Subject: Air-operated 5/2 valve for our cylinder drives

Hello,

We build sack-filling and packing machines and want our own air-operated 5/2 spool valve with spring return, to run double-acting cylinders where we don't want wiring. An air signal runs the cylinder out. When the signal is vented or lost, the valve must go back by itself and send supply air to the other side. We need 20,000 a year. It's a middle-priced product: cost counts, but a stuck valve stops a line.

Supply air is 2.5 to 10 bar, filtered to 40 microns only. The signal is 3 to 10 bar and must shift the valve at 3 bar even with 10 bar on the supply. Everything that holds pressure must stand 15 bar. No open path may be tighter than a 7 mm hole, and switching should take no more than 60 ms each way at 6 bar. The valves work indoors at -10 to +70 °C, with dust in the air.

The five main ports take our R3/8 taper fittings with 19 mm hexagons, which must fit side by side. The signal port is G1/8. Our brackets have two M5 tapped holes 58 mm apart, and the valve bolts flat against them. Please stay within 140 x 65 mm, 35 mm deep off the bracket, and under 500 g.

Later we'll add a solenoid version that takes its pilot air from the supply port, through the side of the valve. We'd like to share the main housing with it.

The maker has an ordinary machine shop for sawing, milling, turning and grinding, with outside suppliers for castings, plastic and rubber mouldings, pressings, springs, plating, anodising and painting, and the usual catalogue parts.

Regards,
Purchasing and Engineering

---

## What 3 bar has to overcome

Port 1 is the supply, 2 and 4 the outlets, 3 and 5 the exhausts. At rest 1 feeds 2 and 4 exhausts through 5. Shifted, 1 feeds 4 and 2 exhausts through 3.

The hard case is a 3 bar signal with 10 bar on the supply. I estimate 34 N of sliding friction for greased rubber seals: 16 N from squeeze, 13 N from line pressure, 5 N from the piston's seal. After standing, breakaway may reach 66 N. The spring must beat this on the way back, and the piston must beat spring and friction on the way out.

## Fittings set the length

A 19 mm hexagon is 21.9 mm across its corners, so ports on one face stand 22.5 mm apart. With two ports on top and three underneath, the ring galleries in the bore alternate at 11.25 mm.

| Choice | Option | Result |
|---|---|---|
| Ports | five on one face | 4 x 22.5 + 20.5 = 110.5 mm of ports; with covers of 28 and 18.5 mm, 157 mm: too long |
| | **two faces** | 75 mm body, 121.5 mm overall |
| Spool sealing | lapped metal | needs a gap of a few microns; the air carries 40-micron dirt |
| | fixed rings in the bore | adds a stack of spacer sleeves |
| | **seals on the spool** | one plain bore, but its lands must not cut rubber |
| Drive | signal on the 13 mm spool end | 133 mm² x 0.3 MPa = 40 N: fails |
| | 20 mm piston | 94 N against 122 N needed: fails |
| | **25 mm piston** | 491 mm² x 0.3 MPa = 147 N |

The 122 N is the shifted spring's 88 N plus 34 N of friction.

## Rubber that crosses no edge

The bore is 13 mm and the galleries 18.5 mm. Each of the four lands between galleries is 5 mm wide: a 2 mm flat with a 2.5 mm radius at both ends, opening to 14 mm. The seals stand 13.4 mm across when free, so they meet a slope and never a corner.

The spool carries six oval seals. Two outer ones stay in the bore and keep line air out of the end chambers. Of the four inner ones, two close lands and two stand free in galleries. All seal on one diameter, so line pressure gives no axial push. Each seal is stretched 20 % into a groove 2.25 mm deep, so nine tenths of its 2.5 mm section is held against blow-out. The bore squeezes it 8 %.

The stroke is 6 mm. With 4 mm, the collar beside a free seal would still stand in the mouth of its land. With 6 mm it clears by 1.6 mm, which opens about 70 mm². The tightest place is the way round gallery 1, beside the spool's thick middle: 4.65 x 2.8 + 1.6 x 5.5 = 22 mm² each way, 44 mm² together.

## Two hard stops and a loose piston

The piston only bears on the spool. The covers have no dowels and their screw holes allow 0.25 mm of shift; a piston fixed to the spool could bind.

At rest the piston sits on its cylinder's floor, where a slot leads signal air to its rim. Shifted, it lands on the body's end face. The spool is 81 mm long, body plus stroke, so its end is then flush with that face. A boss in the spring cover stands 0.5 mm beyond the spool's other end. A 1.2 mm orifice throttles the signal; I estimate at most 1.6 m/s at landing at 10 bar, and an overrun of 0.2 mm.

Air behind the piston leaves through a 3 x 1 mm slot in the body's end. The spring chamber breathes through a sintered disc.

## The spring between two limits

The spring has 1.5 mm wire, 12.4 mm outside diameter and 7 active coils, giving 5.69 N/mm. It is 32 mm long free, 22.5 mm at rest and 16.5 mm shifted: 9.5 x 5.69 = 54 N and 15.5 x 5.69 = 88 N. Solid length is 9 x 1.5 = 13.5 mm, leaving 3 mm. The shifted stress is 1.20 x 8 x 88 x 10.9 / (π x 1.5³), about 870 MPa, some 40 % of the wire's strength.

Breakaway sets the lower limit. A spring of 72 N shifted would drop to 65 N if it came out 10 % weak, and 66 N of breakaway could hold the spool. From 88 N, the same weakness leaves 79 N. A stiffer spring would return more surely but take from the piston's margin at 3 bar.

## Pieces and processes at 20,000 a year

| Piece | Material | Process | What it asks of the shape |
|---|---|---|---|
| Body | aluminium 6061-T6 | sawn extrusion, turned, milled, honed, anodised | one constant outer section; galleries a grooving bar can reach |
| Pilot cover | aluminium 6061-T6 | sawn extrusion, milled from both ends, anodised | every feature opens to one of two faces |
| Spring cover | aluminium A380 | die-cast, joint and filter seat machined, painted | draft, cored-out heavy places |
| Spool | aluminium 6061-T6 | turned in one chucking against a centre, hard anodised | collars and grooves all turned about one axis |
| Piston | acetal | turned from rod | one groove, no parting line |
| Lip seal | nitrile | compression-moulded | parting clear of the sealing edges |
| Return spring | music wire | coiled, ends ground, zinc flake coated | room before solid |

The pilot cover holds 10 bar and needs a smooth, parallel cylinder, so I don't cast it. The spring cover holds no line pressure, and casting gives its pocket, boss and cores at once.

Bought: six spool seals 7 x 12.3 x 1.7; one O-ring 18.77 x 1.78; a 2 mm steel ball; a 10 x 2 mm bronze filter disc; four M4 x 20 and four M4 x 12 screws. The ball closes a side drilling into port 1, which the solenoid version will use.

## Building it from the spring end

1. Press the ball into the body.
2. Stretch the greased seals onto the spool and slide it in. Both ends are alike, so it can't go in wrongly.
3. Add O-ring and spring, then the spring cover with its filter, and four short screws.
4. Fit the lip seal to the piston, and both into the pilot cover.
5. Push that cover home against the spring, and hold it there while fitting four long screws. All eight get thread-locker and 1.5 N m.

Both covers fit either way round.

## Check against the brief

| Target | Verdict |
|---|---|
| Paths, return without signal | paths met by layout; return force to be tested: 88 N, or 79 N from a spring 10 % weak, against an estimated 66 N of breakaway, then 54 N against 34 N sliding |
| Supply 2.5 to 10 bar | met for balance: no axial force from line pressure; leakage to be tested |
| Shifts at 3 bar | to be tested: 147 N against 54 + 66 = 120 N at the start and 88 + 34 = 122 N at the end |
| 15 bar | met by calculation for the pilot cover: cylinder wall 1.5 x 12.5 / 2.25 = 8 MPa against a yield of about 240 MPa, screws 184 N each against about 1900 N of preload; body, seals and pressed ball to be tested |
| 7 mm hole (38 mm²) | met: 44 mm² |
| 60 ms at 6 bar | to be tested; estimated 8 ms out, 34 ms back |
| -10 to +70 °C | nitrile suits it; cold friction to be tested |
| 40-micron air, dust | to be tested |
| R3/8 fittings, 19 mm hexagons | met for room: 0.6 mm between corners; thin wall at port 3 to be tested |
| G1/8 signal port | met: G1/8 to ISO 228, 9.5 mm of thread |
| Bracket | met: two 5.5 mm holes, 58 mm apart |
| 140 x 65 x 35 mm | met: 121.5 x 58 x 30 mm |
| 500 g | met: about 450 g |
| Housing shared with solenoid version | to be tested: the side drilling is there, but that version is still to be designed |
| 20,000 a year at a middle price | processes chosen for that number; not costed |

Weak spots; the first, second and fifth stay open, the others I accept:
- The return force rests on an estimated breakaway. A spring 10 % weak has 13 N to spare, and a cylinder that stays out after its signal is gone can trap a hand. Before release, breakaway must be measured cold and after long standing, and the spring run through its working life. If breakaway comes near 79 N, the spring's loads must be set again, and the piston must still overcome it at 3 bar.
- The vent behind the piston has no filter, so it should face down. The dust test must cover it; if dust reaches the seals, the slot needs a filter too.
- The stops are metal and plastic without a bumper, so they will be heard.
- At mid-stroke all four lands are open a crack, and some supply air escapes.
- Only about 1 mm of wall stands between port 3 and two cover-screw holes, and a taper fitting wedges it outward. It must be tried with the fitting fully tightened; if it cracks or bulges, those holes must be made shallower.
- Neighbouring fittings leave no room for a socket, nor for a spanner on port 1 once 5 and 3 are fitted, so its fitting goes in first.

design.py (build123d, millimetres) builds the pieces and their assembly, and ends with product, the parts list, where each made piece names the folder of its shop programs. Its other words: bodies: what moves as one, the first standing still; joins: how the copies of a body hold; joints: a tree, each at 0 in the pose drawn; holds_by: the pair that keeps a setting, or hand, or load; stops: copies that meet at the end of a range; followers: pushed along until they touch; springs: their two ends; order: each copy with the way it comes from, and how far; show: about six seconds of the product at work; stands: false if it is held, hung or bolted down; mounted: what a wall, door or bench holds; yearly: how many are made in a year; spec: the ratings, loads, sizes and flows of such a product.

FILE: design.py
"""5/2 pneumatic spool valve, 3/8 inch, air-operated with spring return."""
from math import pi, radians, sqrt, tan

from build123d import *


# Body
BODY_L, BODY_W, BODY_H, EDGE_R = 75, 30, 58, 1.5
END = BODY_L / 2
MOUNT_X, MOUNT_Z = 29, 13.5
MOUNT_D, MOUNT_SEAT_D, MOUNT_SEAT_DEPTH = 5.5, 9.5, 9  # for M5 socket head bolts

# Main ports, Rp3/8 to ISO 7-1: R3/8 taper fittings with a 17 or 19 hexagon seal in the thread, and need no sealing face
PORT_D, PORT_PITCH, PORT_CORE = 16.662, 1.337, 15
RECESS_D, RECESS_DEPTH, PORT_MOUTH = 20.5, 1.5, 17.2
PORT_THREAD_DEPTH, PORT_DEPTH = 16.2, 18.3  # 12 of full thread under the recess, then the tap's lead
THROAT_D, THROAT_DEPTH = 12, 23.5  # to the drill's point
SPACING = 11.25  # from gallery to gallery
PORT_X = {5: -2 * SPACING, 4: -SPACING, 1: 0, 2: SPACING, 3: 2 * SPACING}
OUTLETS = (4, 2)
INLET_AND_EXHAUSTS = (5, 1, 3)  # underneath

# Spool bore, honed
BORE_D, GALLERY_D, LAND_W = 13, 18.5, 5
GALLERY_W = SPACING - LAND_W
BLEND_H, BLEND_R = 0.5, 2.5  # each land ends in a radius, so that the seals cross no edge
BLEND_L = sqrt(BLEND_R**2 - (BLEND_R - BLEND_H)**2)
STROKE, OVERRUN = 6, 0.5  # the piston's stroke, and the gap that it leaves between the spool and a boss in the spring cover
VENT_W, VENT_DEPTH, VENT_Z = 3, 1, -10  # slot in the body's end that vents the back of the piston downward

# Cross drilling into port 1, where the solenoid version takes its pilot air; here a ball closes it
CROSS_Z, CROSS_D, CROSS_MOUTH = -11, 1.85, 2.2
BALL_D, STEP_D, STEP_DEPTH = 2, 1.5, 3.5  # the ball is pressed down onto a step
BALL_DEPTH = STEP_DEPTH - sqrt(BALL_D**2 - STEP_D**2) / 2

# O-ring at the spring cover's joint, so that the spring chamber breathes only through its filter
COVER_RING, FACE_GROOVE_D, FACE_GROOVE_W, FACE_GROOVE_DEPTH = (18.77, 1.78), 20, 2.4, 1.35

# Cover screws, ISO 4762 M4, tightened to 1.5 N m
SCREW_D, SCREW_PITCH, SCREW_CORE, SCREW_CLEAR = 4, 0.7, 3.3, 4.5
HEAD_D, HEAD_H, KEY_AF, KEY_DEPTH = 7, 4, 3, 2.2
LONG_SCREW, SHORT_SCREW, ENGAGED = 20, 12, 6
TAP_DEPTH, TAP_DRILL_DEPTH, TAP_MOUTH = 8.2, 9.3, 4.4

# Pilot cover; its port is G1/8 to ISO 228
COVER_W, COVER_H = 29.5, 57.5
PILOT_L, PILOT_SCREWS = 28, (47, 20)
PILOT_SEAT_D, PILOT_SEAT_MOUTH = 7.8, 8.6
PILOT_D, PILOT_PITCH, PILOT_CORE, PILOT_MOUTH = 9.728, 0.907, 8.8, 10.5
PILOT_GRIP = LONG_SCREW - ENGAGED
PILOT_THREAD_DEPTH, PILOT_DEPTH = 9.5, 11
ORIFICE_D = 1.2  # throttles the pilot air, so that the spool lands at 1.6 m/s at most and stops short of the boss
CYLINDER_D, LEAD_IN, LEAD_ANGLE = 25, 0.5, 30
RELIEF_L, RELIEF_W, RELIEF_DEPTH = 24.6, 6, 0.5  # slot that leads air past the resting piston to its seal

# Piston and its lip seal
PISTON_D, PISTON_L, FLANGE_L, CUP_SEAT_D, CUP_SEAT_W = 24.7, 9, 1.5, 19, 4
GUIDE_L = PISTON_L - FLANGE_L - CUP_SEAT_W
CYLINDER_DEPTH = PISTON_L + STROKE
CUP_H, HEEL_H, LIP_T, LIP_SQUEEZE, LIP_BEVEL, HEEL_PLAY = 3.6, 1.5, 0.9, 0.3, 0.5, 0.2

# Spring cover
CAP_L, CAP_R, CAP_END_R = 18.5, 2, 4
CAP_DRAFT = 1  # outer walls lean in to leave the die
CAP_SCREWS, CAP_SEAT_D, CORE_DRAFT = (45, 18), 7.4, 2.6
CAP_GRIP = SHORT_SCREW - ENGAGED
POCKET_D, POCKET_DEPTH, POCKET_R, BOSS_D = 18, 15, 0.8, 7.6  # spring pocket
BOSS_H = POCKET_DEPTH - STROKE - OVERRUN
CORE_D, CORE_PINS, CORE_SLOT_X, CORE_SLOT_L = 5.5, (28, 15.5), 19.5, 13  # keep the walls even
BREATHER_D, FILTER_D, FILTER_T, FILTER_SEAT_D, FILTER_MOUTH = 3.6, 10, 2, 9.92, 10.5

# Spool
SPOOL_D, NECK_D, SPIGOT_D, SPIGOT_L, BREAK = 12.9, 7.5, 9, 7.5, 0.2
NOSE = 0.7  # chamfer that leads the end collars past the galleries
SPOOL_L = BODY_L + STROKE
SHOULDER = SPOOL_L / 2 - SPIGOT_L
GROOVE_D, GROOVE_W, FLANK = 8.4, 1.8, 1
# Oval spool seals are stretched 20 percent and sunk nine tenths into their grooves, so that line air can't blow them out
SEAL = (7, 12.3, 1.7)  # bore, outside and width as sold
SEAL_H, SEAL_W = 2.5, 1.6  # section as stretched; the bore squeezes it 8 percent
INNER_SEAL, MIDDLE_SEAL, OUTER_SEAL = (SPACING - STROKE) / 2, (3 * SPACING + STROKE) / 2, 31
SEALS = sorted(side * z for z in (INNER_SEAL, MIDDLE_SEAL, OUTER_SEAL) for side in (-1, 1))
RIM = GROOVE_W / 2 + FLANK
NECKS = [(a + RIM, b - RIM) for a, b in zip(SEALS, SEALS[1:]) if a * b > 0]

# Return spring of music wire, ends closed and ground: 54 N at rest and 88 N shifted
SPRING_D, SPRING_WIRE, SPRING_COILS, SPRING_FREE = 12.4, 1.5, 7, 32
SPRING_SEAT = SHOULDER - STROKE / 2
SPRING_L = END + POCKET_DEPTH - SPRING_SEAT

# Ratings
LINE_BAR, LEAST_PILOT_BAR = 10, 3
FRICTION = 34  # newtons, estimated for greased seals: 16 from their squeeze, 13 from full line pressure, 5 from the lip seal
PILOT_FORCE = round(LEAST_PILOT_BAR / 10 * pi * CYLINDER_D**2 / 4)

UP = (Align.CENTER, Align.CENTER, Align.MIN)


def point(d):
    """Length of a 118 degree drill point."""
    return d / 2 / tan(radians(59))


def grid(pitches):
    return [(i * pitches[0] / 2, j * pitches[1] / 2) for i, j in ((-1, -1), (1, -1), (1, 1), (-1, 1))]


def revolved(outline):
    """A solid about Z from (diameter, z) corners."""
    with BuildPart() as solid:
        with BuildSketch(Plane.XZ):
            Polygon(*[(d / 2, z) for d, z in outline], align=None)
        revolve(axis=Axis.Z)
    return solid.part


def main_port():
    return revolved([
        (0, 0), (RECESS_D, 0), (RECESS_D, -RECESS_DEPTH), (PORT_MOUTH, -RECESS_DEPTH),
        (PORT_D, -RECESS_DEPTH - (PORT_MOUTH - PORT_D) / 2), (PORT_D, -PORT_THREAD_DEPTH),
        (PORT_CORE, -PORT_THREAD_DEPTH), (PORT_CORE, -PORT_DEPTH), (THROAT_D, -PORT_DEPTH - point(PORT_CORE - THROAT_D)),
        (THROAT_D, point(THROAT_D) - THROAT_DEPTH), (0, -THROAT_DEPTH)])


def spool_bore():
    r, mouth = BORE_D / 2, BORE_D / 2 + BLEND_H
    walls = [-END, *[x + side * GALLERY_W / 2 for x in PORT_X.values() for side in (-1, 1)], END]
    with BuildPart() as bore:
        with BuildSketch(Plane.XZ):
            with BuildLine():
                for start, end in zip(walls[::2], walls[1::2]):
                    land = Line((r, start + BLEND_L), (r, end - BLEND_L))
                    RadiusArc((mouth, start), land @ 0, BLEND_R)
                    RadiusArc(land @ 1, (mouth, end), BLEND_R)
                for start, end in zip(walls[1::2], walls[2::2]):
                    Polyline((mouth, start), (GALLERY_D / 2, start), (GALLERY_D / 2, end), (mouth, end))
                Polyline((mouth, END), (0, END), (0, -END), (mouth, -END))
            make_face()
        revolve(axis=Axis.Z)
    return bore.part


def make_body():
    pilot_end = Plane((-END, 0, 0), x_dir=(0, 0, 1), z_dir=(-1, 0, 0))
    spring_end = Plane((END, 0, 0), x_dir=(0, 0, -1), z_dir=(1, 0, 0))
    bore, port = spool_bore(), main_port()
    with BuildPart() as body:
        with BuildSketch(Plane.YZ):
            RectangleRounded(BODY_W, BODY_H, EDGE_R)
        extrude(amount=END, both=True)
        add(bore, rotation=(0, 90, 0), mode=Mode.SUBTRACT)
        with Locations([(PORT_X[n], 0, BODY_H / 2) for n in OUTLETS]):
            add(port, mode=Mode.SUBTRACT)
        with Locations([(PORT_X[n], 0, -BODY_H / 2) for n in INLET_AND_EXHAUSTS]):
            add(port, rotation=(180, 0, 0), mode=Mode.SUBTRACT)
        with Locations(Plane.XZ.offset(BODY_W / 2)):
            with Locations((-MOUNT_X, MOUNT_Z), (MOUNT_X, MOUNT_Z)):
                CounterBoreHole(MOUNT_D / 2, MOUNT_SEAT_D / 2, MOUNT_SEAT_DEPTH)
            with Locations((PORT_X[1], CROSS_Z)):
                CounterSinkHole(CROSS_D / 2, CROSS_MOUTH / 2, STEP_DEPTH, 90)
                Hole(STEP_D / 2, BODY_W / 2)
        with BuildSketch(pilot_end):
            SlotCenterPoint((-BODY_H / 2, 0), (VENT_Z, 0), VENT_W)
        extrude(amount=-VENT_DEPTH, mode=Mode.SUBTRACT)
        for face, pitches in ((pilot_end, PILOT_SCREWS), (spring_end, CAP_SCREWS)):
            with Locations(face), Locations(grid(pitches)):
                CounterSinkHole(SCREW_D / 2, TAP_MOUTH / 2, TAP_DEPTH, 90)
                Hole(SCREW_CORE / 2, TAP_DRILL_DEPTH)
        with BuildSketch(spring_end):
            Circle((FACE_GROOVE_D + FACE_GROOVE_W) / 2)
            Circle((FACE_GROOVE_D - FACE_GROOVE_W) / 2, mode=Mode.SUBTRACT)
        extrude(amount=-FACE_GROOVE_DEPTH, mode=Mode.SUBTRACT)
    return body.part


def make_pilot_cover():
    """The joint face is z = 0, and x points up in the valve."""
    with BuildPart() as cover:
        with BuildSketch():
            RectangleRounded(COVER_H, COVER_W, EDGE_R)
        extrude(amount=PILOT_L)
        Hole(CYLINDER_D / 2, CYLINDER_DEPTH)
        Cone(CYLINDER_D / 2 + LEAD_IN, CYLINDER_D / 2, LEAD_IN / tan(radians(LEAD_ANGLE)), align=UP, mode=Mode.SUBTRACT)
        with BuildSketch(Plane.XY.offset(CYLINDER_DEPTH)):
            SlotOverall(RELIEF_L, RELIEF_W)
        extrude(amount=RELIEF_DEPTH, mode=Mode.SUBTRACT)
        with Locations((0, 0, PILOT_L)):
            CounterSinkHole(PILOT_D / 2, PILOT_MOUTH / 2, PILOT_THREAD_DEPTH, 90)
            Hole(PILOT_CORE / 2, PILOT_DEPTH)
            Hole(ORIFICE_D / 2)
            with Locations(grid(PILOT_SCREWS)):
                CounterSinkHole(PILOT_SEAT_D / 2, PILOT_SEAT_MOUTH / 2, PILOT_L - PILOT_GRIP, 90)
                Hole(SCREW_CLEAR / 2)
    return cover.part


def spring_cover_casting():
    """The joint face is z = 0, and x points down in the valve."""
    taper = 2 * CAP_L * tan(radians(CAP_DRAFT))
    with BuildPart() as cover:
        with BuildSketch():
            RectangleRounded(COVER_H, COVER_W, CAP_R)
        with BuildSketch(Plane.XY.offset(CAP_L)):
            RectangleRounded(COVER_H - taper, COVER_W - taper, CAP_END_R)
        loft(ruled=True)
        with BuildSketch():
            Circle(POCKET_D / 2)
            with Locations(grid(CORE_PINS)):
                Circle(CORE_D / 2)
            with Locations((-CORE_SLOT_X, 0), (CORE_SLOT_X, 0)):
                SlotOverall(CORE_SLOT_L, CORE_D)
        extrude(amount=POCKET_DEPTH, taper=CORE_DRAFT, mode=Mode.SUBTRACT)
        with BuildSketch(Plane.XY.offset(POCKET_DEPTH)):
            Circle(BOSS_D / 2)
        extrude(amount=-BOSS_H, taper=CORE_DRAFT)
        fillet(cover.edges().filter_by_position(Axis.Z, POCKET_DEPTH, POCKET_DEPTH), POCKET_R)
        with BuildSketch(Plane.XY.offset(POCKET_DEPTH - BOSS_H)):
            Circle(BREATHER_D / 2)
        extrude(amount=CAP_L, taper=CORE_DRAFT, mode=Mode.SUBTRACT)
        for d, length in ((CAP_SEAT_D, CAP_L), (SCREW_CLEAR, -CAP_GRIP)):
            with BuildSketch(Plane.XY.offset(CAP_GRIP)), Locations(grid(CAP_SCREWS)):
                Circle(d / 2)
            extrude(amount=length, taper=-CORE_DRAFT, mode=Mode.SUBTRACT)
    return cover.part


def make_spring_cover():
    casting = spring_cover_casting()
    with BuildPart() as cover:
        add(casting)
        with Locations((0, 0, CAP_L)):
            Hole(FILTER_SEAT_D / 2, FILTER_T)
        mouth = cover.edges(Select.LAST).filter_by(GeomType.CIRCLE).sort_by(Axis.Z)[-1]
        chamfer(mouth, (FILTER_MOUTH - FILTER_SEAT_D) / 2)
    return cover.part


def make_spool():
    """Both ends are alike, so it goes in either way round."""
    with BuildPart() as spool:
        Cylinder(SPOOL_D / 2, 2 * SHOULDER)
        Cylinder(SPIGOT_D / 2, SPOOL_L)
        with BuildSketch(Plane.XZ):
            for z in SEALS:
                with Locations((GROOVE_D / 2, z)):
                    Rectangle(SPOOL_D, GROOVE_W, align=(Align.MIN, Align.CENTER))
            for start, end in NECKS:
                with Locations((NECK_D / 2, start)):
                    Rectangle(SPOOL_D, end - start, align=Align.MIN)
        revolve(axis=Axis.Z, mode=Mode.SUBTRACT)
        rims = spool.edges().filter_by(GeomType.CIRCLE).group_by(SortBy.RADIUS)[-1].sort_by(Axis.Z)
        chamfer([rims[0], rims[-1]], NOSE)
        tips = spool.edges().filter_by(GeomType.CIRCLE).sort_by(Axis.Z)
        chamfer(rims[1:-1] + [tips[0], tips[-1]], BREAK)
    return spool.part


def make_piston():
    """The face that bears on the spool is z = 0."""
    with BuildPart() as piston:
        Cylinder(PISTON_D / 2, GUIDE_L, align=UP)
        Cylinder(CUP_SEAT_D / 2, PISTON_L, align=UP)
        with Locations((0, 0, PISTON_L - FLANGE_L)):
            Cylinder(PISTON_D / 2, FLANGE_L, align=UP)
        chamfer([e for e in piston.edges().filter_by(GeomType.CIRCLE) if e.radius > CUP_SEAT_D / 2 + BREAK], BREAK)
    return piston.part


def make_lip_seal():
    """U-cup in its free shape: the heel is z = 0, and both lips press just behind their bevelled ends."""
    inner, outer = CUP_SEAT_D / 2, CYLINDER_D / 2
    middle = (inner + outer) / 2
    with BuildPart() as seal:
        with BuildSketch(Plane.XZ):
            Polygon((inner + HEEL_PLAY, 0), (outer - HEEL_PLAY, 0), (outer + LIP_SQUEEZE, CUP_H - LIP_BEVEL),
                    (outer, CUP_H), (inner, CUP_H), (inner - LIP_SQUEEZE, CUP_H - LIP_BEVEL), align=None)
            Polygon((middle - LIP_T / 2, HEEL_H), (middle + LIP_T / 2, HEEL_H), (outer + LIP_SQUEEZE - LIP_T, CUP_H),
                    (inner - LIP_SQUEEZE + LIP_T, CUP_H), align=None, mode=Mode.SUBTRACT)
        revolve(axis=Axis.Z)
    return seal.part


def make_spring():
    with BuildPart() as spring:
        Cylinder(SPRING_D / 2, SPRING_L, align=UP)
        Hole(SPRING_D / 2 - SPRING_WIRE)
    return spring.part


def make_spool_seal():
    with BuildPart() as seal:
        with BuildSketch(Plane.XZ), Locations(((GROOVE_D + SEAL_H) / 2, 0)):
            SlotOverall(SEAL_H, SEAL_W)
        revolve(axis=Axis.Z)
    return seal.part


def make_o_ring(bore, cord):
    with BuildPart() as ring:
        Torus((bore + cord) / 2, cord / 2)
    return ring.part


def make_screw(length):
    with BuildPart() as screw:
        Cylinder(HEAD_D / 2, HEAD_H, align=UP)
        with Locations((0, 0, -length)):
            Cylinder(SCREW_D / 2, length, align=UP)
        ends = screw.edges().filter_by(GeomType.CIRCLE).sort_by(Axis.Z)
        chamfer([ends[0], ends[-1]], SCREW_PITCH / 2)
        with BuildSketch(Plane.XY.offset(HEAD_H)):
            RegularPolygon(KEY_AF / 2, 6, major_radius=False)
        extrude(amount=-KEY_DEPTH, mode=Mode.SUBTRACT)
    return screw.part


def make_ball():
    with BuildPart() as ball:
        Sphere(BALL_D / 2)
    return ball.part


def make_filter():
    with BuildPart() as disc:
        Cylinder(FILTER_D / 2, FILTER_T, align=UP)
    return disc.part


# Drawn at rest: 1 feeds 2, and 4 exhausts through 5. Shifted, 1 feeds 4, and 2 exhausts through 3.
AXIS_Z = BODY_H / 2
PISTON_X = -END - STROKE

if __name__ == "__main__":
    centre = Pos(0, 0, AXIS_Z)
    pilot = centre * Pos(-END, 0, 0) * Rot(0, -90, 0)
    cap = centre * Pos(END, 0, 0) * Rot(0, 90, 0)
    spool = centre * Pos(-STROKE / 2, 0, 0) * Rot(0, 90, 0)
    piston = pilot * Pos(0, 0, STROKE)
    seal = make_spool_seal()
    long_screw, short_screw = make_screw(LONG_SCREW), make_screw(SHORT_SCREW)
    assembly = Compound(children=[
        centre * make_body(),  # Body-1
        pilot * make_pilot_cover(),  # Pilot cover-1
        cap * make_spring_cover(),  # Spring cover-1
        spool * make_spool(),  # Spool-1
        *[spool * Pos(0, 0, z) * seal for z in SEALS],  # Spool seal
        piston * make_piston(),  # Piston-1
        piston * Pos(0, 0, GUIDE_L) * make_lip_seal(),  # Lip seal-1
        spool * Pos(0, 0, SHOULDER) * make_spring(),  # Return spring-1
        cap * Pos(0, 0, -FACE_GROOVE_DEPTH / 2) * make_o_ring(*COVER_RING),  # Cover O-ring-1
        centre * Pos(PORT_X[1], BALL_DEPTH - BODY_W / 2, CROSS_Z) * make_ball(),  # Ball-1
        cap * Pos(0, 0, CAP_L - FILTER_T) * make_filter(),  # Breather filter-1
        *[pilot * Pos(x, y, PILOT_GRIP) * long_screw for x, y in grid(PILOT_SCREWS)],  # Pilot cover screw
        *[cap * Pos(x, y, CAP_GRIP) * short_screw for x, y in grid(CAP_SCREWS)],  # Spring cover screw
    ])


def copies(name, count):
    return [f"{name}-{n + 1}" for n in range(count)]


def mouth(port):
    return [PORT_X[port], 0, BODY_H - 2 * RECESS_DEPTH if port in OUTLETS else 2 * RECESS_DEPTH]


def flow(start, end, open_at):
    return {"of": "air", "bar": LINE_BAR, "in": mouth(start), "out": mouth(end),
            "bore": 7,  # the ways are ring-shaped gaps with at least the section of this bore
            "open": {"pilot": open_at}, "shut": {"pilot": STROKE - open_at}}


PILOT_SIDE, SPRING_SIDE = [-1, 0, 0], [1, 0, 0]
product = {
    "name": "5/2 pneumatic spool valve, Rp3/8, air-operated, spring return",
    "yearly": 20000,
    "pieces": {
        "Body": {"folder": "body", "material": "aluminium 6061-T6", "finish": "anodised aluminium"},
        "Pilot cover": {"folder": "pilot_cover", "material": "aluminium 6061-T6", "finish": "anodised aluminium"},
        "Spring cover": {"folder": "spring_cover", "material": "aluminium A380", "finish": "#cfd1d4 paint"},
        "Spool": {"folder": "spool", "material": "aluminium 6061-T6", "finish": "anodised aluminium"},
        "Piston": {"folder": "piston", "material": "acetal (POM)", "finish": "white plastic"},
        "Lip seal": {"folder": "lip_seal", "material": "rubber NBR", "finish": "black rubber"},
        "Return spring": {"folder": "return_spring", "material": "spring steel", "finish": "zinc steel"},
        "Spool seal": {"bought": "oval-section pneumatic spool seal {} x {} x {}, NBR 70".format(*SEAL),
                       "material": "rubber NBR", "finish": "black rubber", "grams": 0.15},
        "Cover O-ring": {"bought": "ORING {}x{}".format(*COVER_RING), "material": "rubber NBR"},
        "Ball": {"bought": f"stainless steel ball {BALL_D} mm, ISO 3290", "material": "stainless steel 420", "finish": "stainless steel", "grams": 0.03},
        "Breather filter": {"bought": f"porous sintered bronze filter disc {FILTER_D} x {FILTER_T}, 40 micron",
                            "material": "sintered bronze", "finish": "bronze", "grams": 0.6},
        "Pilot cover screw": {"bought": f"ISO4762 M{SCREW_D}x{LONG_SCREW}", "finish": "zinc steel"},
        "Spring cover screw": {"bought": f"ISO4762 M{SCREW_D}x{SHORT_SCREW}", "finish": "zinc steel"},
    },
    "bodies": {"housing": ["Body-1"], "piston": ["Piston-1", "Lip seal-1"], "spool": ["Spool-1", *copies("Spool seal", 6)]},
    "joins": [["Ball-1", "Body-1", "press"], ["Breather filter-1", "Spring cover-1", "press"]],
    "joints": [
        {"name": "pilot", "type": "slide", "on": "housing", "moves": "piston", "at": [PISTON_X, 0, AXIS_Z],
         "axis": SPRING_SIDE, "range": [0, STROKE], "holds_by": "load"},
        {"name": "shift", "type": "slide", "on": "housing", "moves": "spool", "at": [0, 0, AXIS_Z],
         "axis": SPRING_SIDE, "range": [0, STROKE + OVERRUN]},
    ],
    "followers": [{"joint": "shift", "between": ["Spool-1", "Piston-1"], "toward": -1}],
    "stops": [{"joint": "pilot", "at": 0, "between": ["Piston-1", "Pilot cover-1"]},
              {"joint": "pilot", "at": STROKE, "between": ["Piston-1", "Body-1"]},
              {"joint": "shift", "at": STROKE + OVERRUN, "between": ["Spool-1", "Spring cover-1"]}],
    "springs": [{"copy": "Return spring-1", "from": ["spool", [SPRING_SEAT, 0, AXIS_Z]],
                 "to": ["housing", [END + POCKET_DEPTH, 0, AXIS_Z]]}],

    "order": [
        {"put": ["Body-1"]},
        {"put": ["Ball-1"], "from": [0, -1, 0], "travel": 10},
        {"group": "spool", "steps": [
            {"put": ["Spool-1"]},
            *[{"put": [f"Spool seal-{n}"], "from": PILOT_SIDE, "travel": 45} for n in (3, 2, 1)],
            *[{"put": [f"Spool seal-{n}"], "from": SPRING_SIDE, "travel": 45} for n in (4, 5, 6)]]},
        {"put": ["@spool"], "from": SPRING_SIDE, "travel": 90},
        {"put": ["Cover O-ring-1", "Return spring-1"], "from": SPRING_SIDE, "travel": 20},
        {"group": "spring end", "steps": [
            {"put": ["Spring cover-1"]},
            {"put": ["Breather filter-1"], "from": SPRING_SIDE, "travel": 10}]},
        {"put": ["@spring end"], "from": SPRING_SIDE, "travel": 25},
        {"put": copies("Spring cover screw", 4), "from": SPRING_SIDE, "travel": 30},
        {"group": "piston", "steps": [{"put": ["Piston-1"]}, {"put": ["Lip seal-1"], "from": PILOT_SIDE, "travel": 12}]},
        {"group": "pilot end", "steps": [
            {"put": ["Pilot cover-1"]},
            {"put": ["@piston"], "from": SPRING_SIDE, "travel": 25}]},
        {"put": ["@pilot end"], "from": PILOT_SIDE, "travel": 20},
        {"put": copies("Pilot cover screw", 4), "from": PILOT_SIDE, "travel": 40},
    ],
    "show": [{"move": {"pilot": x}, "seconds": 1.5} for x in (STROKE, 0, STROKE, 0)],
    "stands": False,
    "mounted": ["Body-1"],
    "spec": {
        "size": [PILOT_L + BODY_L + CAP_L, BODY_W, BODY_H],
        "grams": 450,
        "mates": [["Body-1", "Rp3/8"], ["Pilot cover-1", "G1/8"]],
        "flows": [flow(1, 2, 0), flow(4, 5, 0), flow(1, 4, STROKE), flow(2, 3, STROKE)],
        "work": [{"drive": "pilot", "by": "fluid", "out": "shift", "travel": STROKE, "newtons": FRICTION, "rated": PILOT_FORCE}],
        "loads": [{"in": name, "bar": LINE_BAR} for name in ("Body-1", "Pilot cover-1")],
    },
}
